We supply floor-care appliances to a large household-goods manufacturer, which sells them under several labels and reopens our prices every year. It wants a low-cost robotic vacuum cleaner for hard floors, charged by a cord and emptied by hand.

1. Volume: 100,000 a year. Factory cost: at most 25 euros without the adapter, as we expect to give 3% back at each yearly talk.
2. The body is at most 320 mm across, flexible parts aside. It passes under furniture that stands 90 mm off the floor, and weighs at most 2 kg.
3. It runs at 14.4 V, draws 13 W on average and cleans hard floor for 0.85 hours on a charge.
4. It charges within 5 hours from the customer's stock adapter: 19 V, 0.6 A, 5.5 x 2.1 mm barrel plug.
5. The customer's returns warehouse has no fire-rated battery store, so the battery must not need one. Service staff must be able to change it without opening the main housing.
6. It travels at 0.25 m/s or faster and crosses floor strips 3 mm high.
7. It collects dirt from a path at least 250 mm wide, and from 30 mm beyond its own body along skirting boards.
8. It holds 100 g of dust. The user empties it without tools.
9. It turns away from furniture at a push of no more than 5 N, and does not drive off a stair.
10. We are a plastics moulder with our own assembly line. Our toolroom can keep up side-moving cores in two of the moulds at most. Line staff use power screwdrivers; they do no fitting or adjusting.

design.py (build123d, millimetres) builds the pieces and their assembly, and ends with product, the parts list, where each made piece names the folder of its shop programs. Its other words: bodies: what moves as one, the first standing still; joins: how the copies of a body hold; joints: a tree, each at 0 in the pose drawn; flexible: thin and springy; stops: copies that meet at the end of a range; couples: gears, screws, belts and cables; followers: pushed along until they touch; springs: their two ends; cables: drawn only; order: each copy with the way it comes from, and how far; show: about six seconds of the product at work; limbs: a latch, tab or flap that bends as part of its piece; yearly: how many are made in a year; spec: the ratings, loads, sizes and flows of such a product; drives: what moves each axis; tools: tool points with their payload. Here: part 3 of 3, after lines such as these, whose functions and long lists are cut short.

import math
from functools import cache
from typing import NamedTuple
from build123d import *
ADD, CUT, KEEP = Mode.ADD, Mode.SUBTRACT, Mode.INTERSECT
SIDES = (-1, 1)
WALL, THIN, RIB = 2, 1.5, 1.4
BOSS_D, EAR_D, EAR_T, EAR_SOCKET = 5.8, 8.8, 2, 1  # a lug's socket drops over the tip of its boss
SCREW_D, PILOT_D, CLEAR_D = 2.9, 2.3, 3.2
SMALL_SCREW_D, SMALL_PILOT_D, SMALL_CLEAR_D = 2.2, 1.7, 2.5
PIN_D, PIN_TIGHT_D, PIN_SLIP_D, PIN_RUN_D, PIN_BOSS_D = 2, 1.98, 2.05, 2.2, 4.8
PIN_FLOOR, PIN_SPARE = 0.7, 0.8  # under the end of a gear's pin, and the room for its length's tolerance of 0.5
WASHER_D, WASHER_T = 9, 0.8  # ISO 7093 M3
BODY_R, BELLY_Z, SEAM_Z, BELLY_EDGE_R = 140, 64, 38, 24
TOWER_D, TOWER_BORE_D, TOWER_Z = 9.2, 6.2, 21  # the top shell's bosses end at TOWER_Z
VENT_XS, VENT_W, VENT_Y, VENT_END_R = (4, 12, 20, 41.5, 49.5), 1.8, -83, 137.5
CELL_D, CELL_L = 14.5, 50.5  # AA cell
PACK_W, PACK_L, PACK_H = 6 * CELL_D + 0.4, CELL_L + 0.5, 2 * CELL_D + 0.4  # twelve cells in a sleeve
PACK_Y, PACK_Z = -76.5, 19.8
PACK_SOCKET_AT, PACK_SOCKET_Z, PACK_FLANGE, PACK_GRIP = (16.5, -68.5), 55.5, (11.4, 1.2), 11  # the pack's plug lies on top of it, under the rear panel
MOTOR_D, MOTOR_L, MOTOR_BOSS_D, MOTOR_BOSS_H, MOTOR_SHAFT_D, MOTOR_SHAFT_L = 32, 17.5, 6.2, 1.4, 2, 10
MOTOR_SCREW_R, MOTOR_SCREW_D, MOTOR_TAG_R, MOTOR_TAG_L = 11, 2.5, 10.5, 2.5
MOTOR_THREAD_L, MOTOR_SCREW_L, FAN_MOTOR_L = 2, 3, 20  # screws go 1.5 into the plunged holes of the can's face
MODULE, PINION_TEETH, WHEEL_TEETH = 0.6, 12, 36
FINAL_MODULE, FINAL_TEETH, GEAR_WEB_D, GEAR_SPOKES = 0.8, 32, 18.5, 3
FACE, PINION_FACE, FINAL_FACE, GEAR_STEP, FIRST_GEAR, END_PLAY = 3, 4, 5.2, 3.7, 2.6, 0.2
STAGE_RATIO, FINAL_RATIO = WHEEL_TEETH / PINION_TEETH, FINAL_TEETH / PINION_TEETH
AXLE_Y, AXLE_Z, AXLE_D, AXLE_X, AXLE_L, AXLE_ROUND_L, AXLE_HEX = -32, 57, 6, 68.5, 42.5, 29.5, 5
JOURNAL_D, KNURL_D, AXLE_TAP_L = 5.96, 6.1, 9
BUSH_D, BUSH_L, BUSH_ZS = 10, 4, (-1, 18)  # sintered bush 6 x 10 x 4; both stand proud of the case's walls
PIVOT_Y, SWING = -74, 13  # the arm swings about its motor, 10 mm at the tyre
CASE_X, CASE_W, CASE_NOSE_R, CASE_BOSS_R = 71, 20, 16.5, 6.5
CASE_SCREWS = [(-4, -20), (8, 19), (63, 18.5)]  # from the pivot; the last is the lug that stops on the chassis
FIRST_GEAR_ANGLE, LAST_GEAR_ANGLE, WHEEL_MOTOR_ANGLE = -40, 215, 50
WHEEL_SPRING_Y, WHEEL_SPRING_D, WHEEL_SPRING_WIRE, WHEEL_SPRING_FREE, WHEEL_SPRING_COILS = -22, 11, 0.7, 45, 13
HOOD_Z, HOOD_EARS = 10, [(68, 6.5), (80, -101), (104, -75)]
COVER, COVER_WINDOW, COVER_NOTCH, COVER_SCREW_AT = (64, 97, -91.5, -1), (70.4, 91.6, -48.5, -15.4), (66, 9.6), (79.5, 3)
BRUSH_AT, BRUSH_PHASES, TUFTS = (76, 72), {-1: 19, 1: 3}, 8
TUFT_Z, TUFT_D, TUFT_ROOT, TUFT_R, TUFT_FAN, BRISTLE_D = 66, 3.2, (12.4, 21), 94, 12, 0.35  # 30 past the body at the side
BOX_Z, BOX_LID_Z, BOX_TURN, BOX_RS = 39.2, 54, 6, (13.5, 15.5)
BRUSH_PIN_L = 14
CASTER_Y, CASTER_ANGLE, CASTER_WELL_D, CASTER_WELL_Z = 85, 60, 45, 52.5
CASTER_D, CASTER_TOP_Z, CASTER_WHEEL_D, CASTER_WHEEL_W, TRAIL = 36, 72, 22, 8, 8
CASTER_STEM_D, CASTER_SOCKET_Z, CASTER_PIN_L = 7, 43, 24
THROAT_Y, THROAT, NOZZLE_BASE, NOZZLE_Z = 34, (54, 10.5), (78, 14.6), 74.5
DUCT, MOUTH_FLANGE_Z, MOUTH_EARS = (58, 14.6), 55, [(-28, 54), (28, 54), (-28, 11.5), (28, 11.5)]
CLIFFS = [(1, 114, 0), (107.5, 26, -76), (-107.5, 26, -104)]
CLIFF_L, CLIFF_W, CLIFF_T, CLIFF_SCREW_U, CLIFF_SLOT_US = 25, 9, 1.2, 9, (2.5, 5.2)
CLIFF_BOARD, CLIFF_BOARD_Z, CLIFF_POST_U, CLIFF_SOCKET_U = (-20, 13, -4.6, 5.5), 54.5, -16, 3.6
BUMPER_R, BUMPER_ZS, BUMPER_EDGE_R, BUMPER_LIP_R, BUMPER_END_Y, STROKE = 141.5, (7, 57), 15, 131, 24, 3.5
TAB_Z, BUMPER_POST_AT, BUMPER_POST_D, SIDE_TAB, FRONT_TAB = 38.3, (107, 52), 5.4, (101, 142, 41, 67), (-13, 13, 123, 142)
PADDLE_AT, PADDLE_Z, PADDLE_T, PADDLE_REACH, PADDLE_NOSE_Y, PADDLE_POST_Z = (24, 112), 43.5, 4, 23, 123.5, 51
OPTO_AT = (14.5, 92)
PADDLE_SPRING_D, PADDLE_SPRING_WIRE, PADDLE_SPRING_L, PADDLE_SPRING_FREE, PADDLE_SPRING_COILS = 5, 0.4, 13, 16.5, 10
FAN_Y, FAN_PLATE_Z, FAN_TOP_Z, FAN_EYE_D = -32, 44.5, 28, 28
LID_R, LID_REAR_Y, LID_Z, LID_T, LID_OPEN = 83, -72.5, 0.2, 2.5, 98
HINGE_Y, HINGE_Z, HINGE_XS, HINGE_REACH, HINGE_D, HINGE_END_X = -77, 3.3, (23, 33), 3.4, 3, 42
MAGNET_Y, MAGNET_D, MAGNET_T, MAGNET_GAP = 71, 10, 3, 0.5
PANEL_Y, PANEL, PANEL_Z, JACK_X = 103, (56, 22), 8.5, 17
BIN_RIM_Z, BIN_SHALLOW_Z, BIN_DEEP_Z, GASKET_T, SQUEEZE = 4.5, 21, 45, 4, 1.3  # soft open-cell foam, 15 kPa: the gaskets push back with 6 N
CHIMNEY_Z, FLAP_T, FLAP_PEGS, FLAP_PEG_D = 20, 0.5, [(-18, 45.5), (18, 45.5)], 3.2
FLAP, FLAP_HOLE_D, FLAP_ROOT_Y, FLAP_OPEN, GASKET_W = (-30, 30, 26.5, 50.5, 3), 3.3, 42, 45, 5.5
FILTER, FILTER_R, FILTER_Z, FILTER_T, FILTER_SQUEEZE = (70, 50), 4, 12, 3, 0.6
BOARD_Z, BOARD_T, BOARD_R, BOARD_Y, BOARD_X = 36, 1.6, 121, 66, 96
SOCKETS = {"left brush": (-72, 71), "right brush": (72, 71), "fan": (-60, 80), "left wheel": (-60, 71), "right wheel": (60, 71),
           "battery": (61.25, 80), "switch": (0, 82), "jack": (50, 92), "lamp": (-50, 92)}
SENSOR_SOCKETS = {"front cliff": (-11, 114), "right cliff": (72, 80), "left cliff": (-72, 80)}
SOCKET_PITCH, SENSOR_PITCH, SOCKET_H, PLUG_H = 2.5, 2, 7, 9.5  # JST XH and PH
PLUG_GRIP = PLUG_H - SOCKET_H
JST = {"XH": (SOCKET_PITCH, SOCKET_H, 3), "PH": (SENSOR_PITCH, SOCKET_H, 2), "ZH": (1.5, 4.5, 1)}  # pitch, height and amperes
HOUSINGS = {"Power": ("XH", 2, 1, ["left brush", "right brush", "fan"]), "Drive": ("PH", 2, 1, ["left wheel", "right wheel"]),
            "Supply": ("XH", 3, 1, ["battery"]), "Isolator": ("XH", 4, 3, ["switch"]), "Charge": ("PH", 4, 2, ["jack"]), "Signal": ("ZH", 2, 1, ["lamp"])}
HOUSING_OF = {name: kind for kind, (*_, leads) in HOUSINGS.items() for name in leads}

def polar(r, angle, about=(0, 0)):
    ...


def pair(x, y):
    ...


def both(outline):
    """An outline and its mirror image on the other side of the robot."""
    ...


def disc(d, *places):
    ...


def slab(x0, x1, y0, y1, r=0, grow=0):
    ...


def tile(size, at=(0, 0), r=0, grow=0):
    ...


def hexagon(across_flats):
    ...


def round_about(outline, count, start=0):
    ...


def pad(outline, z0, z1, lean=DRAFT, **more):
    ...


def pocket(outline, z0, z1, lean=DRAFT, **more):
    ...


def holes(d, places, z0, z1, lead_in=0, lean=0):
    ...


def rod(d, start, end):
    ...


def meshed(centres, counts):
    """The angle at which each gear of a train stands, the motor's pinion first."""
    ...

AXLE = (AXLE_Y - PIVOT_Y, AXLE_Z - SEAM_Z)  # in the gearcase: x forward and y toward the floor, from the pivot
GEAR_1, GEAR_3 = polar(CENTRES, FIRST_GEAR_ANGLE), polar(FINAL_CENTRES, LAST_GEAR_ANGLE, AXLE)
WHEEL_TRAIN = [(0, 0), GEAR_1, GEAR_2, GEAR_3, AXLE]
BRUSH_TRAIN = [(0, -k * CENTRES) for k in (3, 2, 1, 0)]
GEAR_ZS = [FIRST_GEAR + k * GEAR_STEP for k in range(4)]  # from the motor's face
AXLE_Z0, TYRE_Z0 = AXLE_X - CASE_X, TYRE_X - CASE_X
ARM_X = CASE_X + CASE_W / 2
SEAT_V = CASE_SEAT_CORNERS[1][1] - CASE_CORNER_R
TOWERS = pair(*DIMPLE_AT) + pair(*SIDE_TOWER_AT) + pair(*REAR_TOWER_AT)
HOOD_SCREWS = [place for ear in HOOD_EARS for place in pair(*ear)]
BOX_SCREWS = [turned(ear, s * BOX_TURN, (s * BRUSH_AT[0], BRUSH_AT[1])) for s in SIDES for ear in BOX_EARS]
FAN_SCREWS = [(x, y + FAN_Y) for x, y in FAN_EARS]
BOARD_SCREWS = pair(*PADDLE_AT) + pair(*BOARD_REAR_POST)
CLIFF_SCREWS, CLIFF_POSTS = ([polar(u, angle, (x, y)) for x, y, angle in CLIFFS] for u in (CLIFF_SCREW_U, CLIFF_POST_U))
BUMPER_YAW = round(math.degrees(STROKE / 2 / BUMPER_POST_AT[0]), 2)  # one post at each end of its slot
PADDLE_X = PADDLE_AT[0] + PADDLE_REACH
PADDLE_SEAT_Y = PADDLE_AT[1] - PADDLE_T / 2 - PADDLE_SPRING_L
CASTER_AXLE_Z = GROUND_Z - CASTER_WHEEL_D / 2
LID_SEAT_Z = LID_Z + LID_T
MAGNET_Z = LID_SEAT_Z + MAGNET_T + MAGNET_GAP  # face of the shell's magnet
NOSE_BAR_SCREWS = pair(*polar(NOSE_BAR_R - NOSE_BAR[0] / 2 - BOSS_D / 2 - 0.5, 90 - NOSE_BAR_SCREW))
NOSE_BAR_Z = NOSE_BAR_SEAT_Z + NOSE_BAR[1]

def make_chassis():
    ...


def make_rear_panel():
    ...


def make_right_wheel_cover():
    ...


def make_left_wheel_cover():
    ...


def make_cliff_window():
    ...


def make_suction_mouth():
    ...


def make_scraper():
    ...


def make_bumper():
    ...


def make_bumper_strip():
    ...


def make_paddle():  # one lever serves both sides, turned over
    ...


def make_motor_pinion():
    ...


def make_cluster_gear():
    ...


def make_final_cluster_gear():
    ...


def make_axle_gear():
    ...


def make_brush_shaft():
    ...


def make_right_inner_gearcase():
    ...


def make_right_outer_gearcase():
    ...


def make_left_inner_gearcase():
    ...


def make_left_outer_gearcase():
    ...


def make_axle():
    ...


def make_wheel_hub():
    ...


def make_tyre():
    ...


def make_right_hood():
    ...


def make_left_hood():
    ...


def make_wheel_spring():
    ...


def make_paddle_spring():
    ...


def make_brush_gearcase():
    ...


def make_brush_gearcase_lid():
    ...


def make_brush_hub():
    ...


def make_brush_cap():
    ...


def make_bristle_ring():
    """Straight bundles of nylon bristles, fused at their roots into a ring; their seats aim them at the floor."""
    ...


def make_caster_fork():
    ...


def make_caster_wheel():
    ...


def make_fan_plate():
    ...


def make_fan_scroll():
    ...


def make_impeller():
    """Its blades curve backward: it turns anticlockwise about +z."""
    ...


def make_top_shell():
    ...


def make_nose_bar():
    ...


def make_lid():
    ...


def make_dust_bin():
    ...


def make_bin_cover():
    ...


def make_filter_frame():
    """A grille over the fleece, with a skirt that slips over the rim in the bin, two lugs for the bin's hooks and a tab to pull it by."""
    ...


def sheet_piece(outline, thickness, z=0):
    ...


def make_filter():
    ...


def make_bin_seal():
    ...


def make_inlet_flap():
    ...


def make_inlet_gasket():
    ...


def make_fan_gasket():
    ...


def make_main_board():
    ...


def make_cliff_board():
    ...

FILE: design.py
# ---------------------------------------------------------------- bought parts
def make_screw(d, length, head_d, head_h, point=0.0):
    with BuildPart() as screw:
        pad(disc(head_d), 0, head_h, 0, edge=0.45 * head_h)
        pad(disc(d), 0, point - length, 0)
        if point:
            pad(disc(d), point - length, -length, 26)
        pocket(tile((0.55 * head_d, 0.6)) + tile((0.6, 0.55 * head_d)), head_h, 0.4 * head_h, 0)
    return screw.part


def make_tapping_screw(length):
    return make_screw(SCREW_D, length, 5.5, 2.4, 2.3)


def make_small_screw():
    return make_screw(SMALL_SCREW_D, 6.5, 4.2, 1.8, 1.7)


def make_machine_screw(length):
    return make_screw(MOTOR_SCREW_D, length, 5, 2.1)


def make_washer():
    return sheet_piece(disc(WASHER_D) - disc(CLEAR_D), WASHER_T)


def make_pin(length, d=PIN_D, edge=0.2):  # the knurl on the caster's pin is drawn plain
    with BuildPart() as pin:
        pad(disc(d), 0, length, 0)
        chamfer(pin.edges().filter_by(GeomType.CIRCLE), edge)
    return pin.part


def make_bush():
    with BuildPart() as bush:
        pad(disc(BUSH_D) - disc(AXLE_D), 0, BUSH_L, 0)
        chamfer(bush.edges().filter_by(GeomType.CIRCLE), 0.3)
    return bush.part


def make_motor(length=MOTOR_L):
    """The can's face lies on z = 0 and its shaft points to +z."""
    with BuildPart() as motor:
        pad(disc(MOTOR_D), 2 - length, 0, 0, edge=1)
        pad(disc(MOTOR_D - 1), 2 - length, -length, 0)  # end cap
        pad(disc(MOTOR_BOSS_D), 0, MOTOR_BOSS_H, 0)
        pad(disc(MOTOR_BOSS_D), -length, -length - 1.2, 0)
        pad(tile((2.4, 0.4), (0, MOTOR_TAG_R)) + tile((2.4, 0.4), (0, -MOTOR_TAG_R)), -length, -length - MOTOR_TAG_L, 0)
        holes(MOTOR_SHAFT_D + 0.04, [(0, 0)], MOTOR_BOSS_H, -length)
        holes(MOTOR_D - 9, [(0, 0)], -5, 4 - length)  # room of the armature, inside the magnets
        holes(MOTOR_SCREW_D, pair(MOTOR_SCREW_R, 0), 0, -MOTOR_THREAD_L - 0.3)
    return motor.part


def make_rotor(length=MOTOR_L, wound=True):
    with BuildPart() as rotor:
        pad(disc(MOTOR_D - 10), -5.2, 4.2 - length, 0)
        if wound:  # a brushless motor's rotor is a plain magnet
            pocket(round_about(slab(4, MOTOR_D, -0.9, 0.9), 3), 0, -length, 0)
        pad(disc(MOTOR_SHAFT_D), 0.3 - length, MOTOR_SHAFT_L, 0)
        chamfer(rotor.edges().group_by(Axis.Z)[-1], 0.2)
    return rotor.part


def make_battery():
    with BuildPart() as pack:
        with BuildSketch(Plane.XZ):
            with Locations((0, PACK_H / 2)):
                with GridLocations(CELL_D, CELL_D, 6, 2):
                    Circle(CELL_D / 2 + 0.2)
                Rectangle(PACK_W - CELL_D, PACK_H - 2)
                Rectangle(PACK_W - 2, PACK_H - CELL_D)
        extrude(amount=PACK_L)
    return pack.part


def socket_size(poles, pitch):
    return (poles + 0.95) * pitch, 2.25 * pitch


def make_socket(poles, pitch, height=SOCKET_H):
    """A shrouded JST header; the slot in its wall keys the plug."""
    size = socket_size(poles, pitch)
    with BuildPart() as socket:
        pad(tile(size), 0, height, 0)
        pocket(tile(size, grow=-0.7), height, 2, 0)
        pocket(tile((1.4, 2), (0, size[1] / 2)), height, 3, 0)
    return socket.part


def make_pack_socket():
    with BuildPart() as socket:
        add(make_socket(2, SOCKET_PITCH))
        pad(tile((PACK_FLANGE[0], socket_size(2, SOCKET_PITCH)[1])), 0, PACK_FLANGE[1], 0)
    return socket.part


def make_plug(poles, pitch, height=SOCKET_H, grip=PLUG_GRIP):
    size = socket_size(poles, pitch)
    with BuildPart() as plug:
        pad(tile(size, grow=-0.68), 2, height, 0)
        pad(tile((1.2, 1.2), (0, size[1] / 2 - 0.6)), 3.2, height, 0)
        pad(tile(size, grow=-0.2), height, height + grip, 0)
    return plug.part


def make_opto_switch():
    with BuildPart() as switch:
        pad(tile((6, 13)), 0, 10.6, 0)
        pocket(tile((7, 5)), 10.6, 2.6, 0)
    return switch.part


def make_switch_housing():
    with BuildPart() as housing:
        pad(tile((15, 10.5), r=1), 0, 1.5, 0)
        pad(tile((13.2, 8.2)), 0, -10.5, 0)
        with BuildSketch(Plane.XZ):  # snap wedges
            Polygon((6.55, -1.4), (7.3, -2.4), (6.55, -6.8), align=None)
            mirror(about=Plane.YZ)
        extrude(amount=1.9, both=True)
        pocket(tile((11.2, 6.8)), 1.5, -4, 0)
        add(rod(1.3, (0, -3.85, 0.75), (0, 3.85, 0.75)), mode=CUT)
        pad(tile((0.8, 2.8)) + tile((0.8, 2.8), (5, 0)), -10.5, -16.5, 0)
    return housing.part


def make_switch_rocker():
    with BuildPart() as rocker:
        with BuildSketch(Plane.XZ):
            Circle(5.4)
            Polygon((0, 1.05), (5.4, 2.1), (5.4, -2), (-5.4, -2), (-5.4, 2.1), align=None, mode=KEEP)
        extrude(amount=3.25, both=True)
        add(rod(1.2, (0, -3.8, 0), (0, 3.8, 0)))
    return rocker.part


def make_jack():
    with BuildPart() as jack:
        pad(disc(10), 0, 2, 0)
        pad(disc(8), 0, -8, 0)
        pad(disc(6.5), -8, -13, 0)
        pocket(disc(5.7) - disc(2), 2, -7.5, 0)
    return jack.part


def make_jack_nut():
    return sheet_piece(hexagon(13) - disc(8), 4)


def make_lamp():
    with BuildPart() as lamp:
        pad(disc(5.8), 0, 1, 0)
        pad(disc(5), 1, 8.6, 0, edge=2.4)
        pad(both(tile((0.5, 0.5), (1.25, 0))), 0, -4, 0)
    return lamp.part


# ---------------------------------------------------------------- where the copies lie
def spot(at, z, angle=0, over=False):
    """A place seen from the underside; over turns the piece toward the robot's top."""
    return Pos(*at, z) * Rot(0, 0, angle) * Rot(180 * over, 0, 0)


def in_arm(side, at=(0, 0), z=0, angle=0, over=False):
    """A place in a wheel's gearcase, with z pointing outward along the axle."""
    way = (0, *polar(1, angle))
    return Plane((side * (CASE_X + z), PIVOT_Y + at[0], SEAM_Z + at[1]), x_dir=way, z_dir=(-side if over else side, 0, 0)).location


def in_box(side, at=(0, 0), z=0, angle=0):
    return Pos(side * BRUSH_AT[0], BRUSH_AT[1]) * Rot(0, 0, side * BOX_TURN) * spot(at, z, angle)


def on_cliff(cliff, u=0, z=0, over=False, angle=0):
    return spot(cliff[:2], 0, cliff[2]) * spot((u, 0), z, angle, over)


def on_brush(side, z=0):
    return spot((side * BRUSH_AT[0], BRUSH_AT[1]), z, BRUSH_PHASES[side])


WHEEL_ANGLES = meshed(WHEEL_TRAIN, (WHEEL_TEETH,) * 3 + (FINAL_TEETH,))
BRUSH_ANGLES = {}
for side in SIDES:
    rest = meshed(BRUSH_TRAIN, (WHEEL_TEETH,) * 3)
    turn = BRUSH_PHASES[side] - side * BOX_TURN - rest[3]
    BRUSH_ANGLES[side] = [a + turn * (-STAGE_RATIO) ** (3 - k) for k, a in enumerate(rest)]
CASTER = spot((0, CASTER_Y), 0, CASTER_ANGLE)
CASTER_AXLE = CASTER * Pos(TRAIL, 0, CASTER_AXLE_Z) * Rot(90, 0, 0)
FAN = Pos(0, FAN_Y)
FAN_MOTOR = spot((0, FAN_Y), FAN_PLATE_Z, over=True)
PARTS_Z = BOARD_Z - BOARD_T  # the main board's face with the parts
CLIFF_BACK_Z = CLIFF_BOARD_Z - BOARD_T
PINION_Z = FIRST_GEAR - 0.8
PACK_SOCKET = spot(PACK_SOCKET_AT, PACK_SOCKET_Z) * Rot(90, 0, 0)  # its mouth looks to the rear
RED_AND_BLACK = ("red plastic", "black plastic")


def lead(d, finish, corners, last="frame"):
    """A wire along straight runs, bent with a radius of 3.3 diameters at each corner; its end lies on the body last."""
    corners = [Vector(c) for c in corners]
    ways = [(b - a).normalized() for a, b in zip(corners, corners[1:])]
    points = [(corners[0], ways[0])]
    for corner, a, b in zip(corners[1:], ways, ways[1:]):
        back = 3.3 * d * math.tan(math.radians(a.get_angle(b)) / 2)
        points += [(corner - a * back, a), (corner + b * back, b)]
    through = [["frame", [round(v, 2) for v in p], [round(v, 3) for v in way]] for p, way in points + [(corners[-1], ways[-1])]]
    through[-1][0] = last
    return {"d": d, "finish": finish, "through": through}


def housing(kind):
    """Poles, pitch and height of a kind of socket and its plug."""
    series, poles = HOUSINGS[kind][:2]
    return poles, *JST[series][:2]


def on_board(kind):
    return [spot(SOCKETS[name], PARTS_Z, over=True) for name in HOUSINGS[kind][3]]


def wired_poles(socket):
    """Where the red and the black wire leave a plug on the main board."""
    (x, y), kind = SOCKETS[socket], HOUSING_OF[socket]
    (poles, pitch, height), first = housing(kind), HOUSINGS[kind][2]
    return [(x + (pole - (poles + 1) / 2) * pitch, y, PARTS_Z - height - PLUG_GRIP) for pole in (first, first + 1)]


def twin(socket, top_z, trunk, tails, last="frame", stagger=0):
    """A red and a black 24 AWG wire from a plug on the main board, side by side along the trunk, each to its own tag."""
    return [lead(1.3, finish, [pole, (*pole[:2], top_z + s * stagger), *[(tx + s * 0.7, ty, tz) for tx, ty, tz in trunk], *tail], last)
            for s, pole, finish, tail in zip(SIDES, wired_poles(socket), RED_AND_BLACK, tails)]


def looped(socket, level, turns, tails, d=1.3):
    """The two wires to a part in the top shell, one over the other in a service loop: the shell lifts 120 or more while they are plugged in."""
    return [lead(d, finish, [pole, *[(tx, ty, level + s * 0.7) for tx, ty in [pole[:2], *turns]], *tail])
            for s, pole, finish, tail in zip(SIDES, wired_poles(socket), RED_AND_BLACK, tails)]


def wiring():
    plug_z, wires = PARTS_Z - PLUG_H, []
    tags = lambda motor, length=MOTOR_L: [(motor * Pos(0, s * MOTOR_TAG_R, -length - MOTOR_TAG_L / 2)).position for s in SIDES]  # the marked + tag first
    beside_bin = lambda s, z, y, fork_z: [(s * 59.3, y, z), (s * 57.4, y - 57, fork_z), (s * 57.4, -17, fork_z)]
    for s, name in zip(SIDES, ("left", "right")):
        # The wheel motors face opposite ways, so the right one has its red wire on the - tag: plus on red drives either wheel ahead
        ends = tags(in_arm(s, angle=WHEEL_MOTOR_ANGLE))[::-s]
        wires += twin(f"{name} wheel", 19, [*beside_bin(s, 19, 60, 53), (s * 53, -38, 42)],
                      [[(t.X - s * 1.5, -52, t.Z), (t.X, t.Y + 6, t.Z), t] for t in ends], f"{name} arm")
        # The left brush's motor has its red wire on the - tag: the brushes turn opposite ways, their front edges inward
        ends = tags(in_box(s, BRUSH_TRAIN[0], BOX_Z))[::s]
        wires += twin(f"{name} brush", 15, [(s * 80, 54, 15)], [[(s * 80.5, t.Y + 7, 14 if t.Y < BRUSH_AT[1] / 3 else 17), t] for t in ends])
    wires += twin("fan", 14, beside_bin(-1, 14, 56, 49),
                  [[(x, y, 55), (-22, t.Y, t.Z), t] for (x, y), t in zip(((-44, -30), (-44, -24)), tags(FAN_MOTOR, FAN_MOTOR_L)[::-1])])
    x, y = PACK_SOCKET_AT
    poles, z = [x + s * SOCKET_PITCH / 2 for s in SIDES], PACK_SOCKET_Z
    wires += twin("battery", 14, beside_bin(1, 14, 56, 49), [[(44 + s, -30 - s, 51), (px, y + 11 - s, z), (px, y, z)] for s, px in zip(SIDES, poles)])
    for px, finish in zip(poles, RED_AND_BLACK):  # the pack's own lead
        end_y, top_z = PACK_Y - PACK_L + 6, PACK_Z + PACK_H
        wires.append(lead(1.3, finish, [(px, y - SOCKET_H - PACK_GRIP, z), (px, end_y, z), (px, end_y, top_z - 3)]))
    wires += looped("switch", 15, [(40, 82), (40, 68), (-40, 68), (-40, 87), (-8, 87)],
                    [[(tx, 94, PANEL_Z + 14.5), (tx, PANEL_Y, PANEL_Z + 14.5)] for tx in (5, 0)])
    for side, name, tag_z, d in ((1, "jack", PANEL_Z + 11.5, 1.3), (-1, "lamp", PANEL_Z + 10, 1)):
        turns = [(side * x, y) for x, y in ((50, 68), (10, 68), (10, 77), (42, 77), (42, 86), (JACK_X, 86))]
        wires += looped(name, 19.8, turns, [[(side * JACK_X + s * 1.25, PANEL_Y, tag_z)] for s in SIDES], d)
    for cliff, (x, y) in zip(CLIFFS, SENSOR_SOCKETS.values()):
        for k, finish in zip((-1, 0, 1), ("red plastic", "yellow plastic", "black plastic")):
            end = (on_cliff(cliff, CLIFF_SOCKET_U, CLIFF_BACK_Z - PLUG_H) * Pos(0, k * SENSOR_PITCH)).position
            start, top_z = (x + k * SENSOR_PITCH, y), 16 + 1.2 * k
            wires.append(lead(1, finish, [(*start, plug_z), (*start, top_z), (end.X, end.Y, top_z), end]))
    return wires


if __name__ == "__main__":
    pinion, cluster_gear, final_gear, axle_gear = make_motor_pinion(), make_cluster_gear(), make_final_cluster_gear(), make_axle_gear()
    motor, rotor, axle, bush, wheel_hub, tyre = make_motor(), make_rotor(), make_axle(), make_bush(), make_wheel_hub(), make_tyre()
    box, box_lid, brush_shaft, brush_hub, brush_cap, bristles = make_brush_gearcase(), make_brush_gearcase_lid(), make_brush_shaft(), make_brush_hub(), make_brush_cap(), make_bristle_ring()
    screw, long_screw, small_screw = make_tapping_screw(9.5), make_tapping_screw(16), make_small_screw()
    motor_screw, wheel_screw, washer, magnet = make_machine_screw(MOTOR_SCREW_L), make_machine_screw(8), make_washer(), make_pin(MAGNET_T, MAGNET_D, 0.15)

    wheel_pin, brush_pin = make_pin(CASE_W), make_pin(BRUSH_PIN_L)
    wheel_spring, paddle, paddle_spring, opto = make_wheel_spring(), make_paddle(), make_paddle_spring(), make_opto_switch()
    window, cliff_board = make_cliff_window(), make_cliff_board()
    sensor_socket, sensor_plug = make_socket(3, SENSOR_PITCH), make_plug(3, SENSOR_PITCH)
    socket, plug = ({kind: make(*housing(kind)) for kind in HOUSINGS} for make in (make_socket, make_plug))
    sensor_sockets = [spot(at, PARTS_Z, over=True) for at in SENSOR_SOCKETS.values()] + [on_cliff(c, CLIFF_SOCKET_U, CLIFF_BACK_Z, True, 90) for c in CLIFFS]
    panel = lambda x, z=0: spot((x, PANEL_Y), PANEL_Z + z, over=True)
    motor_holes = lambda at, angle: [polar(s * MOTOR_SCREW_R, angle, at) for s in SIDES]
    assembly = Compound(children=[
        Location() * make_chassis(),  # Chassis-1
        Location() * make_top_shell(),  # Top shell-1
        Location() * make_rear_panel(),  # Rear panel-1
        Location() * make_left_wheel_cover(),  # Left wheel cover-1
        Location() * make_right_wheel_cover(),  # Right wheel cover-1
        Location() * make_suction_mouth(),  # Suction mouth-1
        Location() * make_scraper(),  # Scraper lip-1
        *[on_cliff(c, z=BELLY_Z - CLIFF_T) * window for c in CLIFFS],  # Cliff window
        *[on_cliff(c, z=CLIFF_BACK_Z) * cliff_board for c in CLIFFS],  # Cliff board
        Location() * make_bumper(),  # Bumper-1
        Location() * make_bumper_strip(),  # Bumper strip-1
        *[Pos(s * PADDLE_AT[0], PADDLE_AT[1], PADDLE_Z) * Rot(0, 90 - 90 * s, 0) * paddle for s in SIDES],  # Paddle
        *[Pos(s * PADDLE_X, PADDLE_SEAT_Y, PADDLE_Z) * Rot(-90, 0, 0) * paddle_spring for s in SIDES],  # Paddle spring
        Pos(-CASE_X, PIVOT_Y, SEAM_Z) * Plane.YZ.location * make_left_inner_gearcase(),  # Left inner gearcase-1
        Pos(-CASE_X, PIVOT_Y, SEAM_Z) * Plane.YZ.location * make_left_outer_gearcase(),  # Left outer gearcase-1
        in_arm(1) * make_right_inner_gearcase(),  # Right inner gearcase-1
        in_arm(1) * make_right_outer_gearcase(),  # Right outer gearcase-1
        *[in_arm(s, angle=WHEEL_MOTOR_ANGLE) * motor for s in SIDES],  # Wheel motor
        *[in_arm(s) * rotor for s in SIDES],  # Wheel rotor
        *[in_arm(s, z=PINION_Z) * pinion for s in SIDES],  # Motor pinion
        *[in_arm(s, WHEEL_TRAIN[k], GEAR_ZS[k - 1], WHEEL_ANGLES[k]) * cluster_gear for s in SIDES for k in (1, 2)],  # Cluster gear
        *[in_arm(s, GEAR_3, GEAR_ZS[2], WHEEL_ANGLES[3]) * final_gear for s in SIDES],  # Final cluster gear
        *[in_arm(s, AXLE, 0, WHEEL_ANGLES[4]) * axle_gear for s in SIDES],  # Axle gear
        *[in_arm(s, at, PIN_FLOOR) * wheel_pin for s in SIDES for at in WHEEL_TRAIN[1:4]],  # Wheel gear pin
        *[in_arm(s, AXLE, z) * bush for s in SIDES for z in BUSH_ZS],  # Axle bush
        *[in_arm(s, AXLE, AXLE_Z0) * axle for s in SIDES],  # Axle
        *[in_arm(s, AXLE, TYRE_Z0) * wheel_hub for s in SIDES],  # Wheel hub
        *[in_arm(s, AXLE, TYRE_Z0) * tyre for s in SIDES],  # Tyre
        *[in_arm(s, AXLE, AXLE_Z0 + AXLE_L + THIN) * wheel_screw for s in SIDES],  # Wheel screw
        *[in_arm(s, at, CASE_W) * long_screw for s in SIDES for at in CASE_SCREWS],  # Gearcase screw
        *[in_arm(s, at, THIN) * motor_screw for s in SIDES for at in motor_holes((0, 0), WHEEL_MOTOR_ANGLE)],  # Motor screw
        *[Pos(s * ARM_X, WHEEL_SPRING_Y, HOOD_Z + WALL) * wheel_spring for s in SIDES],  # Wheel spring
        Location() * make_left_hood(),  # Left hood-1
        Location() * make_right_hood(),  # Right hood-1
        *[in_box(s) * box for s in SIDES],  # Brush gearcase
        *[in_box(s) * box_lid for s in SIDES],  # Brush gearcase lid
        *[in_box(s, BRUSH_TRAIN[0], BOX_Z) * motor for s in SIDES],  # Brush motor
        *[in_box(s, BRUSH_TRAIN[0], BOX_Z) * rotor for s in SIDES],  # Brush rotor
        *[in_box(s, BRUSH_TRAIN[0], BOX_Z + PINION_Z, BRUSH_ANGLES[s][0]) * pinion for s in SIDES],  # Motor pinion
        *[in_box(s, BRUSH_TRAIN[k], BOX_Z + GEAR_ZS[k - 1], BRUSH_ANGLES[s][k]) * cluster_gear for s in SIDES for k in (1, 2)],  # Cluster gear
        *[in_box(s, at, BOX_Z + PIN_FLOOR) * brush_pin for s in SIDES for at in BRUSH_TRAIN[1:3]],  # Brush gear pin
        *[in_box(s, at, BOX_Z + THIN) * motor_screw for s in SIDES for at in motor_holes(BRUSH_TRAIN[0], 0)],  # Motor screw
        *[on_brush(s) * brush_shaft for s in SIDES],  # Brush shaft
        *[on_brush(s) * brush_hub for s in SIDES],  # Brush hub
        *[on_brush(s) * brush_cap for s in SIDES],  # Brush cap
        *[on_brush(s) * bristles for s in SIDES],  # Bristle ring
        *[on_brush(s, z=TUFT_Z + THIN) * screw for s in SIDES],  # Brush screw
        CASTER * make_caster_fork(),  # Caster fork-1
        CASTER_AXLE * make_caster_wheel(),  # Caster wheel-1
        CASTER_AXLE * Pos(0, 0, -CASTER_PIN_L / 2) * make_pin(CASTER_PIN_L),  # Caster pin-1
        spot((0, CASTER_Y), CASTER_SOCKET_Z - 0.3, over=True) * washer,  # Washer-1
        spot((0, CASTER_Y), CASTER_SOCKET_Z - 0.3 - WASHER_T, over=True) * screw,  # Caster screw-1
        FAN * make_fan_plate(),  # Fan plate-1
        FAN * make_fan_scroll(),  # Fan scroll-1
        FAN * make_impeller(),  # Impeller-1
        FAN_MOTOR * make_motor(FAN_MOTOR_L),  # Fan motor-1
        FAN_MOTOR * make_rotor(FAN_MOTOR_L, False),  # Fan rotor-1
        *[spot(at, FAN_PLATE_Z - THIN, over=True) * motor_screw for at in motor_holes((0, FAN_Y), 0)],  # Motor screw
        Location() * make_lid(),  # Lid-1
        *[Pos(0, MAGNET_Y, z) * magnet for z in (LID_SEAT_Z, MAGNET_Z)],  # Magnet
        Location() * make_dust_bin(),  # Dust bin-1
        Location() * make_bin_cover(),  # Bin cover-1
        Location() * make_bin_seal(),  # Bin seal-1
        FAN * make_filter_frame(),  # Filter frame-1
        Pos(0, FAN_Y, FILTER_Z) * make_filter(),  # Filter-1
        Location() * make_inlet_flap(),  # Inlet flap-1
        Pos(0, THROAT_Y, BIN_DEEP_Z) * make_inlet_gasket(),  # Inlet gasket-1
        Pos(0, FAN_Y, BIN_SHALLOW_Z) * make_fan_gasket(),  # Fan gasket-1
        Pos(0, PACK_Y, PACK_Z) * make_battery(),  # Battery-1
        PACK_SOCKET * make_pack_socket(),  # Battery socket-1
        PACK_SOCKET * make_plug(2, SOCKET_PITCH, grip=PACK_GRIP),  # Battery plug-1
        Pos(0, 0, BOARD_Z) * Rot(0, 180, 0) * make_main_board(),  # Main board-1
        *[spot(at, BOARD_Z) * opto for at in pair(*OPTO_AT)],  # Bumper switch
        *[place * socket["Power"] for place in on_board("Power")],  # Power socket
        *[place * plug["Power"] for place in on_board("Power")],  # Power plug
        *[place * socket["Drive"] for place in on_board("Drive")],  # Drive socket
        *[place * plug["Drive"] for place in on_board("Drive")],  # Drive plug
        *[place * socket["Supply"] for place in on_board("Supply")],  # Supply socket
        *[place * plug["Supply"] for place in on_board("Supply")],  # Supply plug
        *[place * socket["Isolator"] for place in on_board("Isolator")],  # Isolator socket
        *[place * plug["Isolator"] for place in on_board("Isolator")],  # Isolator plug
        *[place * socket["Charge"] for place in on_board("Charge")],  # Charge socket
        *[place * plug["Charge"] for place in on_board("Charge")],  # Charge plug
        *[place * socket["Signal"] for place in on_board("Signal")],  # Signal socket
        *[place * plug["Signal"] for place in on_board("Signal")],  # Signal plug
        *[place * sensor_socket for place in sensor_sockets],  # Sensor socket
        *[place * sensor_plug for place in sensor_sockets],  # Sensor plug
        panel(0) * make_switch_housing(),  # Power switch-1
        panel(0, -0.75) * Rot(0, -11, 0) * make_switch_rocker(),  # Switch rocker-1
        panel(JACK_X) * make_jack(),  # Charging jack-1
        panel(JACK_X, WALL + 4) * make_jack_nut(),  # Jack nut-1
        panel(-JACK_X, 6) * make_lamp(),  # Lamp-1
        *[spot(at, TAB_Z - 0.2, over=True) * washer for at in pair(*BUMPER_POST_AT)],  # Washer
        *[spot(at, TAB_Z - 0.2 - WASHER_T, over=True) * screw for at in pair(*BUMPER_POST_AT)],  # Bumper screw
        Location() * make_nose_bar(),  # Nose bar-1
        *[spot(at, NOSE_BAR_Z) * washer for at in NOSE_BAR_SCREWS],  # Washer
        *[spot(at, NOSE_BAR_Z + WASHER_T) * screw for at in NOSE_BAR_SCREWS],  # Nose bar screw
        *[spot(at, TOWER_Z + WALL) * screw for at in TOWERS],  # Shell screw
        *[spot(at, BELLY_Z - 0.7) * screw for at in pair(*COVER_SCREW_AT)],  # Cover screw
        *[spot(at, SEAM_Z - EAR_T, over=True) * screw for at in HOOD_SCREWS],  # Hood screw
        *[spot(at, BOX_LID_Z - EAR_T, over=True) * screw for at in BOX_SCREWS],  # Brush drive screw
        *[spot(at, FAN_PLATE_Z - WALL - EAR_T, over=True) * long_screw for at in FAN_SCREWS],  # Fan screw
        *[spot(at, PARTS_Z, over=True) * screw for at in BOARD_SCREWS],  # Board screw
        *[spot(at, MOUTH_FLANGE_Z + EAR_SOCKET - EAR_T, over=True) * small_screw for at in MOUTH_EARS],  # Mouth screw
        *[spot(at, BELLY_Z) * small_screw for at in CLIFF_SCREWS],  # Window screw
        *[spot(at, CLIFF_BACK_Z, over=True) * small_screw for at in CLIFF_POSTS],  # Sensor screw
    ])


# ---------------------------------------------------------------- the product
def copies(name, *numbers):
    return [f"{name}-{n}" for n in numbers]


def made(name, material, finish, **more):
    return {name: {"folder": name.lower().replace(" ", "_"), "material": material, "finish": finish, **more}}


def motor_unit(use, winding, kind=f"brushed DC motor {MOTOR_D} x {MOTOR_L}", grams=(33, 13)):
    name = f"flat {kind} with knurled 2 mm shaft, 14.4 V, {winding}"
    tapped = [{"male": False, "d": MOTOR_SCREW_D, "pitch": 0.45, "from": [x, y, 0], "to": [x, y, -MOTOR_THREAD_L]} for x, y in pair(MOTOR_SCREW_R, 0)]
    return {f"{use} motor": {"bought": name, "material": "steel", "finish": "zinc steel", "grams": grams[0], "threads": tapped},
            f"{use} rotor": {"bought": name, "material": "steel", "finish": "steel", "grams": grams[1]}}


def hinge(name, on, moves, place, axis, **more):
    return {"name": name, "type": "hinge", "on": on, "moves": moves, "at": list(place.position), "axis": list(axis), **more}


def put(names, way=None, travel=60, **more):
    return {"put": [names] if isinstance(names, str) else names, **({"from": list(way), "travel": travel} if way else {}), **more}


X, Y, Z, INSIDE = (1, 0, 0), (0, 1, 0), (0, 0, 1), (0, 0, -1)
BLACK, GLOSS, WHITE, NATURAL = "#1c1c1e plastic", "#101012 plastic", "white plastic", "#ece8dc plastic"
bodies, joins, joints, stops, couples, springs, drives, followers = {"frame": ["Chassis-1"]}, [], [], [], [], [], [], []
wheel_units, brush_drives, brushes = [], [], []
for n, (s, side) in enumerate(zip(SIDES, ("left", "right")), 1):
    one = lambda name, offset=0: f"{name}-{n + offset}"
    several = lambda name, count, offset=0: copies(name, *range(offset + count * (n - 1) + 1, offset + count * n + 1))
    inner, outer, hood = (f"{side.title()} {name}-1" for name in ("inner gearcase", "outer gearcase", "hood"))
    arm, wheel, brush, out, back = f"{side} arm", f"{side} wheel", f"{side} brush", (s, 0, 0), (-s, 0, 0)

    # Wheel: 2.5 mN m at 6,600 rpm, four spur stages, 72 to 1, 65% efficient: 0.11 N m at 92 rpm, 0.30 m/s; 0.39 N m at the bridge's 0.6 A.
    # With the nose bar the centre of mass lies 21 ahead of the loaded axle: 3.3 N on the caster, and 0.35 N m against the wheels' rated 0.22.
    train = [one("Motor pinion"), *several("Cluster gear", 2), one("Final cluster gear"), one("Axle gear")]
    names = [f"{wheel} rotor", f"{wheel} gear 1", f"{wheel} gear 2", f"{wheel} gear 3", wheel]
    pins, bushes = several("Wheel gear pin", 3), several("Axle bush", 2)
    bodies[arm] = [inner, outer, one("Wheel motor"), *pins, *bushes, *several("Gearcase screw", 3), *several("Motor screw", 2)]
    bodies.update({name: [gear] for name, gear in zip(names, train)})
    bodies[names[0]] += [one("Wheel rotor")]
    bodies[wheel] += [one("Axle"), one("Wheel hub"), one("Tyre"), one("Wheel screw")]
    joints += [hinge(arm, "frame", arm, in_arm(s), X, range=[-SWING, 0])]
    joints += [hinge(name, arm, name, in_arm(s, at, z + 1), X) for name, at, z in zip(names, WHEEL_TRAIN, [PINION_Z] + GEAR_ZS)]
    couples += [{"follows": names[k], "drive": names[k + 1], "ratio": -ratio, "between": train[k:k + 2]}
                for k, ratio in ((3, FINAL_RATIO), (2, STAGE_RATIO), (1, STAGE_RATIO), (0, STAGE_RATIO))]
    stops += [{"joint": arm, "at": 0, "between": [inner, "Chassis-1"]}, {"joint": arm, "at": -SWING, "between": [inner, hood]}]
    springs += [{"copy": one("Wheel spring"), "from": ["frame", [s * ARM_X, WHEEL_SPRING_Y, HOOD_Z + WALL]], "to": [arm, [s * ARM_X, WHEEL_SPRING_Y, SEAM_Z + SEAT_V]]}]
    drives += [{"joint": wheel, "by": [one("Wheel motor"), one("Wheel rotor")], "rated": 0.11, "peak": 0.39, "speed": 550}]
    joins += [[train[0], one("Wheel rotor"), "press"], [train[4], one("Axle"), "overmould"], [one("Tyre"), one("Wheel hub"), "press"],
              [bushes[0], inner, "press"], [bushes[1], outer, "press"], *[[pin, inner, "press"] for pin in pins]]  # the closed case shuts bushes and pins in
    wheel_units += [
        {"group": f"{side} axle", "steps": [put(one("Axle")), put(train[4], back, 25)]},
        {"group": f"{side} outer half", "steps": [put(outer), put(bushes[1], back, 25)]},
        {"group": f"{side} tyred hub", "steps": [put(one("Wheel hub")), put(one("Tyre"), out, 25)]},
        {"group": f"{wheel} unit", "steps": [
            put(inner), put(bushes[0], out, 25), put(pins, out, 30), put([one("Wheel motor"), one("Wheel rotor")], back, 25),
            put(several("Motor screw", 2), out, 30), *[put(gear, out, 30) for gear in train[:4]], put(f"@{side} axle", out, 30),
            put(f"@{side} outer half", out, 45), put(several("Gearcase screw", 3), out, 30), put(f"@{side} tyred hub", out, 25), put(one("Wheel screw"), out, 20)]}]

    # Brush: 2.5 mN m at 5,400 rpm, three spur stages, 27 to 1, 73% efficient: 0.05 N m at 200 rpm.
    train = [one("Motor pinion", 2), *several("Cluster gear", 2, 4), one("Brush shaft")]
    names = [f"{brush} rotor", f"{brush} gear 1", f"{brush} gear 2", brush]
    pins = several("Brush gear pin", 2)
    bodies.update({name: [gear] for name, gear in zip(names, train)})
    bodies[names[0]] += [one("Brush rotor")]
    bodies[brush] += [one("Brush hub"), one("Brush cap"), one("Brush screw"), one("Bristle ring")]
    joints += [hinge(name, "frame", name, in_box(s, at, BOX_Z + z + 1), Z) for name, at, z in zip(names, BRUSH_TRAIN, [PINION_Z] + GEAR_ZS)]
    couples += [{"follows": names[k], "drive": names[k + 1], "ratio": -STAGE_RATIO, "between": train[k:k + 2]} for k in (2, 1, 0)]
    drives += [{"joint": brush, "by": [one("Brush motor"), one("Brush rotor")], "rated": 0.05, "peak": 0.27, "speed": 1200}]
    joins += [[train[0], one("Brush rotor"), "press"], *[[pin, one("Brush gearcase"), "press"] for pin in pins], [one("Brush gearcase lid"), one("Brush gearcase"), "snap"],
              [one("Brush cap"), one("Brush hub"), "weld"]]  # ultrasonic
    brush_drives += [{"group": f"{brush} drive", "steps": [
        put(one("Brush gearcase")), put(pins, Z, 25), put([one("Brush motor"), one("Brush rotor")], INSIDE, 25),
        put(several("Motor screw", 2, 4), Z, 25), *[put(gear, Z, 25) for gear in train], put(one("Brush gearcase lid"), Z, 25)]}]
    brushes += [{"group": f"{brush} head", "steps": [put(one("Brush hub")), put(one("Bristle ring"), Z, 20), put(one("Brush cap"), Z, 20)]}]

    # The bumper turns a paddle, whose flag breaks the beam of an optical switch; the paddle's spring returns both.
    lever = f"{side} paddle"
    bodies[lever] = [one("Paddle")]
    joints += [hinge(lever, "frame", lever, Pos(s * PADDLE_AT[0], PADDLE_AT[1], PADDLE_Z), (0, 0, -s), range=[0, 10])]
    followers += [{"joint": lever, "between": [one("Paddle"), "Bumper-1"], "toward": -1}]
    springs += [{"copy": one("Paddle spring"), "from": ["frame", [s * PADDLE_X, PADDLE_SEAT_Y, PADDLE_Z]],
                 "to": [lever, [s * PADDLE_X, PADDLE_SEAT_Y + PADDLE_SPRING_L, PADDLE_Z]]}]

BIN_COPIES = ["Dust bin-1", "Bin cover-1", "Bin seal-1", "Filter frame-1", "Filter-1", "Inlet flap-1", "Inlet gasket-1", "Fan gasket-1"]
bodies.update({"caster": ["Caster fork-1", "Caster pin-1", "Washer-1", "Caster screw-1"], "caster wheel": ["Caster wheel-1"],
               "fan": ["Fan rotor-1", "Impeller-1"], "bumper": ["Bumper-1", "Bumper strip-1"], "rocker": ["Switch rocker-1"],
               "lid": ["Lid-1", "Magnet-1"], "bin": BIN_COPIES})
joints += [
    hinge("caster", "frame", "caster", Pos(0, CASTER_Y, CASTER_SOCKET_Z + 5), Z),
    hinge("caster wheel", "caster", "caster wheel", CASTER_AXLE, (*polar(1, CASTER_ANGLE + 90), 0)),
    hinge("fan", "frame", "fan", FAN_MOTOR, Z),
    # The bumper yaws at any stroke, as far as its two slots allow; the range is that at half stroke, where it is greatest
    {"name": "bumper", "type": "turn-slide", "on": "frame", "moves": "bumper", "at": [0, BUMPER_POST_AT[1] + STROKE / 2, TAB_Z + 1], "axis": [0, -1, 0], "about": list(Z),
     "range": {"slide": [0, STROKE], "turn": [-BUMPER_YAW, BUMPER_YAW]}, "after": {"bumper.slide": STROKE / 2}},
    hinge("switch", "frame", "rocker", Pos(0, PANEL_Y, PANEL_Z - 0.75), (0, -1, 0), range=[0, 22], holds_by=["Switch rocker-1", "Power switch-1"]),
    hinge("lid", "frame", "lid", Pos(0, HINGE_Y, HINGE_Z), (-1, 0, 0), range=[0, LID_OPEN], holds_by=["Magnet-1", "Magnet-2"], lifted=True),
    {"name": "bin", "type": "slide", "on": "frame", "moves": "bin", "at": [0, 0, BIN_SHALLOW_Z], "axis": list(INSIDE), "range": [0, 55],
     "comes_out": True, "holds_by": ["Bin cover-1", "Lid-1"], "after": {"lid": LID_OPEN}, "lifted": True}]
stops += [{"joint": "bumper.slide", "at": at, "between": ["Bumper-1", "Chassis-1"]} for at in (0, STROKE)]
stops += [{"joint": "lid", "at": at, "between": ["Lid-1", "Top shell-1"]} for at in (0, LID_OPEN)]
stops += [{"joint": "bin", "at": 0, "between": ["Dust bin-1", "Top shell-1"]}]
drives += [{"joint": "fan", "by": ["Fan motor-1", "Fan rotor-1"], "rated": 0.004, "peak": 0.02, "speed": 66000}]
SENSOR = range(1, 2 * len(CLIFFS) + 1)
BOARD_SOCKETS, BOARD_PLUGS = ([f"{kind} {half}-{k + 1}" for kind, (*_, leads) in HOUSINGS.items() for k in range(len(leads))] for half in ("socket", "plug"))
joins += [["Caster pin-1", "Caster fork-1", "press"], ["Impeller-1", "Fan rotor-1", "press"], ["Bumper strip-1", "Bumper-1", "glue"], ["Scraper lip-1", "Suction mouth-1", "press"],
          ["Lid-1", "Top shell-1", "snap"], ["Fan plate-1", "Fan scroll-1", "snap"], ["Bin cover-1", "Dust bin-1", "snap"], ["Filter frame-1", "Dust bin-1", "snap"],
          ["Magnet-1", "Lid-1", "glue"], ["Magnet-2", "Top shell-1", "glue"],
          ["Bin seal-1", "Bin cover-1", "glue"], ["Bin seal-1", "Dust bin-1", "press"], ["Filter-1", "Filter frame-1", "glue"], ["Inlet flap-1", "Dust bin-1", "glue"],
          ["Inlet gasket-1", "Dust bin-1", "glue"], ["Fan gasket-1", "Dust bin-1", "glue"], ["Rear panel-1", "Chassis-1", "snap"],
          ["Power switch-1", "Top shell-1", "snap"], ["Lamp-1", "Top shell-1", "glue"], ["Battery socket-1", "Chassis-1", "glue"],
          *[[name, "Main board-1", "solder"] for name in BOARD_SOCKETS + copies("Sensor socket", 1, 2, 3) + copies("Bumper switch", 1, 2)],
          *[[f"Sensor socket-{k + 3}", f"Cliff board-{k}", "solder"] for k in (1, 2, 3)],
          ["Battery plug-1", "Battery socket-1", "press"], *[[*halves, "press"] for halves in zip(BOARD_PLUGS, BOARD_SOCKETS)], *[[f"Sensor plug-{k}", f"Sensor socket-{k}", "press"] for k in SENSOR]]
CASTER_SIDE = (*polar(1, CASTER_ANGLE + 90), 0)

order = [
    *wheel_units, *brush_drives, *brushes,
    {"group": "caster unit", "steps": [put("Caster fork-1"), put("Caster wheel-1", Z, 30), put("Caster pin-1", CASTER_SIDE, 35)]},
    {"group": "fan unit", "steps": [put("Fan plate-1"), put(["Fan motor-1", "Fan rotor-1"], Z, 20), put(copies("Motor screw", 9, 10), INSIDE, 20),
                                    put("Impeller-1", INSIDE, 20), put("Fan scroll-1", INSIDE, 25)]},
    {"group": "main board unit", "steps": [put("Main board-1"), put(BOARD_SOCKETS + copies("Sensor socket", 1, 2, 3), INSIDE, 15),
                                           put(copies("Bumper switch", 1, 2), Z, 15)]},
    *[{"group": f"cliff sensor {k}", "steps": [put(f"Cliff board-{k}"), put(f"Sensor socket-{k + 3}", INSIDE, 15)]} for k in (1, 2, 3)],
    {"group": "bumper unit", "steps": [put("Bumper-1"), put("Bumper strip-1", Y, 30)]},
    {"group": "lid unit", "steps": [put("Lid-1"), put("Magnet-1", Z, 10)]},
    {"group": "filter unit", "steps": [put("Filter frame-1"), put("Filter-1", Z, 10)]},
    {"group": "bin cover unit", "steps": [put("Bin cover-1"), put("Bin seal-1", Z, 15)]},
    {"group": "bin unit", "steps": [put("Dust bin-1"), put(["Inlet gasket-1", "Fan gasket-1"], Z, 35), put("Inlet flap-1", INSIDE, 25),
                                    put("@filter unit", INSIDE, 25), put("@bin cover unit", INSIDE, 20)]},
    {"group": "top unit", "steps": [
        put("Top shell-1"), put(["Power switch-1", "Switch rocker-1"], INSIDE, 30), put("Charging jack-1", INSIDE, 25), put("Jack nut-1", Z, 50),
        put("Lamp-1", Z, 50), put("Nose bar-1", Z, 50), put(copies("Washer", 4, 5), Z, 30), put(copies("Nose bar screw", 1, 2), Z, 30),
        put("Magnet-2", INSIDE, 15), put("@bin unit", INSIDE, 70), put("@lid unit", INSIDE, 15)]},
    put("Chassis-1"),
    put("Scraper lip-1", INSIDE), put("Suction mouth-1", INSIDE), put(copies("Mouth screw", 1, 2, 3, 4), INSIDE), put("Battery socket-1", INSIDE),
    put(copies("Cliff window", 1, 2, 3), Z, 20), put(copies("Window screw", 1, 2, 3), Z, 20),
    *[put(f"@cliff sensor {k}", INSIDE) for k in (1, 2, 3)], put(copies("Sensor screw", 1, 2, 3), INSIDE), put(copies("Sensor plug", 4, 5, 6), INSIDE),
    put("@caster unit", Z, 40), put("Washer-1", INSIDE), put("Caster screw-1", INSIDE),
    put("@fan unit", INSIDE), put(copies("Fan screw", 1, 2, 3), INSIDE),
    put("@left brush drive", INSIDE), put("@right brush drive", INSIDE), put(copies("Brush drive screw", *range(1, 7)), INSIDE),
    *[put(f"{side} wheel cover-1", path=[[0, 3, 1], [0, 0, 20]], turn={"at": [0, COVER[2], BELLY_Z], "axis": list(X), "angle": 12}) for side in ("Left", "Right")],
    put(copies("Cover screw", 1, 2), Z, 20),
    put("@left wheel unit", INSIDE, 80), put("@right wheel unit", INSIDE, 80), put(copies("Wheel spring", 1, 2), INSIDE, 30),
    put(["Left hood-1", "Right hood-1"], INSIDE, 40), put(copies("Hood screw", *range(1, 7)), INSIDE),
    put("@bumper unit", INSIDE), put(copies("Washer", 2, 3), INSIDE), put(copies("Bumper screw", 1, 2), INSIDE),
    put(copies("Paddle", 1, 2), INSIDE), put(copies("Paddle spring", 1, 2), INSIDE),
    put("@main board unit", INSIDE), put(copies("Board screw", 1, 2, 3, 4), INSIDE),
    put(BOARD_PLUGS + copies("Sensor plug", 1, 2, 3), INSIDE, 30),  # the top unit is held over the chassis, on its service loops
    put("@top unit", INSIDE, 70), put(copies("Shell screw", *range(1, 7)), Z),
    put("Battery-1", Z), put("Battery plug-1", path=[[0, -8, 0], [0, 0, 20]]), put("Rear panel-1", (0, -1, 0), 90),
    put("@left brush head", Z, 25), put("@right brush head", Z, 25), put(copies("Brush screw", 1, 2), Z, 25)]

tapping = lambda size, *names: {name: {"bought": f"TAPPING {size}", "finish": "blackened steel"} for name in names}
product = {
    "name": "Robotic vacuum cleaner",
    "yearly": 100000,
    "pieces": {
        **made("Chassis", "ABS", BLACK), **made("Top shell", "ABS", WHITE), **made("Rear panel", "ABS", BLACK), **made("Lid", "ABS", WHITE),
        **made("Left wheel cover", "ABS", GLOSS), **made("Right wheel cover", "ABS", GLOSS),
        **made("Suction mouth", "ABS", "#47474a plastic"), **made("Scraper lip", "rubber NR", "#2a2a2c rubber"),
        **made("Cliff window", "PC", "#35373c plastic"), **made("Cliff board", "FR4", "green"), **made("Main board", "FR4", "green"),
        **made("Bumper", "ABS", GLOSS), **made("Bumper strip", "rubber NR", "black rubber"), **made("Paddle", "acetal (POM)", BLACK),
        **made("Paddle spring", "spring steel", "steel"), **made("Wheel spring", "spring steel", "steel"),
        **made("Left inner gearcase", "ABS", GLOSS), **made("Left outer gearcase", "ABS", GLOSS),
        **made("Right inner gearcase", "ABS", GLOSS), **made("Right outer gearcase", "ABS", GLOSS),
        **made("Left hood", "ABS", BLACK), **made("Right hood", "ABS", BLACK), **made("Nose bar", "mild steel S235", "zinc steel"),
        **made("Motor pinion", "PA6", NATURAL), **made("Cluster gear", "acetal (POM)", NATURAL),
        **made("Final cluster gear", "PA6", NATURAL), **made("Axle gear", "acetal (POM)", NATURAL),
        **made("Axle", "cold-heading steel C10C", "blackened steel",
               threads=[{"male": False, "d": MOTOR_SCREW_D, "pitch": 0.45, "from": [0, 0, AXLE_L], "to": [0, 0, AXLE_L - AXLE_TAP_L + 1.5]}]),
        **made("Wheel hub", "ABS", GLOSS), **made("Tyre", "rubber NR", "#333335 rubber"),
        **made("Brush gearcase", "acetal (POM)", BLACK), **made("Brush gearcase lid", "acetal (POM)", BLACK), **made("Brush shaft", "PA6", NATURAL),
        **made("Brush hub", "ABS", GLOSS), **made("Brush cap", "ABS", "#2a2a2d plastic"),
        **made("Caster fork", "acetal (POM)", GLOSS), **made("Caster wheel", "PA6", BLACK),
        **made("Fan plate", "ABS", BLACK), **made("Fan scroll", "ABS", BLACK), **made("Impeller", "ABS", NATURAL),
        **made("Dust bin", "ABS", "clear"), **made("Bin cover", "ABS", "clear"), **made("Filter frame", "ABS", "grey plastic"),
        **made("Filter", "felt", "white felt"), **made("Inlet flap", "rubber NR", "black rubber", flexible=True),
        **made("Inlet gasket", "foam", "dark grey foam"), **made("Fan gasket", "foam", "dark grey foam"), **made("Bin seal", "foam", "dark grey foam"),
        **motor_unit("Wheel", "6600 rpm, 2.5 mN m, 0.2 A"), **motor_unit("Brush", "5400 rpm, 2.5 mN m, 0.16 A"),
        **motor_unit("Fan", "11000 rpm, 4 mN m, 0.45 A", f"brushless DC motor {MOTOR_D} x {FAN_MOTOR_L}, two wires, driver built in,", (38, 14)),
        "Battery": {"bought": "NiMH battery pack, 12 AA cells, 14.4 V 850 mAh, with resettable fuse and thermal cut-out", "finish": "#23262b plastic", "grams": 265},
        "Bristle ring": {"bought": "ring of 8 tufts of nylon bristles, 188 across", "material": "PA6", "finish": GLOSS, "grams": 2.8, "flexible": True},
        "Axle bush": {"bought": "sintered bronze bush 6 x 10 x 4", "material": "sintered bronze", "finish": "bronze", "grams": 1.4},
        "Wheel gear pin": {"bought": "ISO2338 2x20"}, "Brush gear pin": {"bought": "ISO2338 2x14"},
        "Caster pin": {"bought": f"steel pin 2 x {CASTER_PIN_L}, knurled at one end", "material": "steel", "finish": "zinc steel", "grams": 0.6},
        "Magnet": {"bought": "MAGNET 10x3"},
        "Washer": {"bought": "large or penny washer ISO7093 M3, 9 x 0.8, zinc steel", "material": "steel", "finish": "zinc steel", "grams": 0.35},
        "Bumper switch": {"bought": "slotted optical switch ITR9608, 5 V", "finish": "black plastic", "grams": 0.8},
        **{f"{kind} {half}": {"bought": f"JST {series} {sold_as}, {poles} poles, {JST[series][2]} A", "finish": WHITE, "grams": round(grams * poles * JST[series][0], 2)}
           for kind, (series, poles, *_) in HOUSINGS.items() for half, sold_as, grams in (("socket", "header", 0.06), ("plug", "plug", 0.04))},
        "Battery socket": {"bought": "keyed wire-to-wire socket with panel flange, 2 poles, pitch 2.5, 3 A", "finish": WHITE, "grams": 0.4},
        "Battery plug": {"bought": "keyed wire-to-wire plug, 2 poles, pitch 2.5, 3 A", "finish": WHITE, "grams": 0.5},
        "Sensor socket": {"bought": "JST PH header, 3 poles, 2 A", "finish": WHITE, "grams": 0.2},
        "Sensor plug": {"bought": "JST PH plug, 3 poles, 2 A", "finish": WHITE, "grams": 0.15},
        **{name: {"bought": "snap-in rocker switch KCD11, 1 pole, 3 A", "material": "pa66", "finish": "black plastic", "grams": grams}
           for name, grams in (("Power switch", 1.4), ("Switch rocker", 0.5))},
        "Charging jack": {"bought": "JACK 5.5x2.1"}, "Jack nut": {"bought": "ISO4035 M8x1"}, "Lamp": {"bought": "LED 5"},
        **{name: {"bought": f"pan head screw M2.5 x {length} with nylon locking patch", "material": "steel", "finish": "zinc steel", "grams": grams,
                  "threads": [{"male": True, "d": MOTOR_SCREW_D, "pitch": 0.45, "from": [0, 0, 0], "to": [0, 0, -length]}]}
           for name, length, grams in (("Motor screw", MOTOR_SCREW_L, 0.35), ("Wheel screw", 8, 0.5))},
        **tapping("2.9x9.5", "Shell screw", "Cover screw", "Hood screw", "Brush drive screw", "Board screw", "Bumper screw", "Brush screw", "Caster screw", "Nose bar screw"),
        **tapping("2.9x16", "Gearcase screw", "Fan screw"), **tapping("2.2x6.5", "Mouth screw", "Window screw", "Sensor screw")},
    "bodies": bodies, "joins": joins, "joints": joints, "stops": stops, "couples": couples, "followers": followers, "springs": springs, "drives": drives,
    "limbs": [{"name": "flap", "of": "Inlet flap-1", "box": [[FLAP[0] - 1, FLAP[2] - 1, CHIMNEY_Z - 2], [FLAP[1] + 1, FLAP_ROOT_Y, CHIMNEY_Z + 1]],
               "at": [0, FLAP_ROOT_Y, CHIMNEY_Z - FLAP_T], "axis": list(X), "range": [0, FLAP_OPEN]}],  # the draught lifts it; at rest it keeps the dust in
    "tools": [{"on": "Dust bin-1", "at": [0, THROAT_Y, BIN_SHALLOW_Z], "payload_kg": 0.1}],
    # Rails. CHARGE: 19 V 0.6 A adapter, by the jack's lead, through a diode and a 0.27 A limiter into the pack; the current tapers
    # above 18 V, and the controller ends the charge when the voltage has stopped rising, after four hours at most.
    # PACK: 14.4 V, 850 mAh, by the battery's lead and plug.
    # VM: the same after a 2.5 A resettable fuse and the rocker switch, which cuts every drive; 0.85 A on a hard floor, 1.2 A with
    # every motor at its rating. +5V: an MCP1804 on VM or the adapter, 20 mA, and 100 mA in a pulse of the beams. At 12 V the
    # controller stops all loads and sleeps, and the pack gives 0.1 mA.
    # Wheel motors: a DRV8870 H-bridge each, limited to 0.6 A, by the wheel leads. Brush motors and fan: a low-side MOSFET each,
    # with diode, by their leads; the fan's motor has its own driver. Every motor's shunt goes to an analogue input of the ATmega48,
    # which switches a stalled motor off within a second, and stops the robot when both wheels spin without load.
    # It runs a wheel backward only over floor just crossed: each run begins with 2 s ahead, and backing lasts half the time ahead at most.
    # If furniture or a stair cuts those 2 s short, the robot stops.
    # BEAM: +5V, pulsed by the controller, for the LEDs of the cliff sensors (three-core leads to analogue inputs, read lit and dark)
    # and of the bumper switches (on the main board, to two inputs). Lamp: an output, by its lead. There are no brakes or encoders.
    # Plugs, all JST: brushes and fan XH 2, wheels PH 2, battery XH 3, switch XH 4, jack PH 4, lamp ZH 2, cliff sensors PH 3.
    "cables": wiring(),
    "order": order,
    "show": [
        {"move": {"fan": 360, "flap": FLAP_OPEN}, "seconds": 0.4},
        {"move": {"left wheel": 540, "right wheel": 540, "left brush": -720, "right brush": 720, "fan": 2880, "caster": -150, "caster wheel": 900}, "seconds": 2, "steady": True},
        {"move": {"bumper.slide": STROKE, "left arm": -SWING, "right arm": -SWING, "left brush": -900, "right brush": 900, "fan": 3600}, "seconds": 0.5, "steady": True},
        {"move": {"bumper.slide": 0, "left wheel": 360, "right wheel": 360, "left brush": -1260, "right brush": 1260, "fan": 5040, "caster": 30, "caster wheel": 1200}, "seconds": 1, "steady": True},
        {"move": {"left wheel": 600, "right wheel": 120, "left brush": -1620, "right brush": 1620, "fan": 6480, "caster": -60, "caster wheel": 1600}, "seconds": 1, "steady": True},
        {"move": {"left wheel": 1000, "right wheel": 520, "left arm": 0, "right arm": 0, "left brush": -2160, "right brush": 2160, "fan": 8640, "caster": -150, "caster wheel": 2300}, "seconds": 1.5, "steady": True}],
    "spec": {"grams": 1550, "volts": 14.4, "watts": 13, "run_hours": 0.85,
             "flows": [{"of": "air", "in": [0, THROAT_Y, NOZZLE_Z - 2], "out": [VENT_XS[0], VENT_Y - 4, BELLY_Z - 1], "open": {"flap": FLAP_OPEN}}]},
}
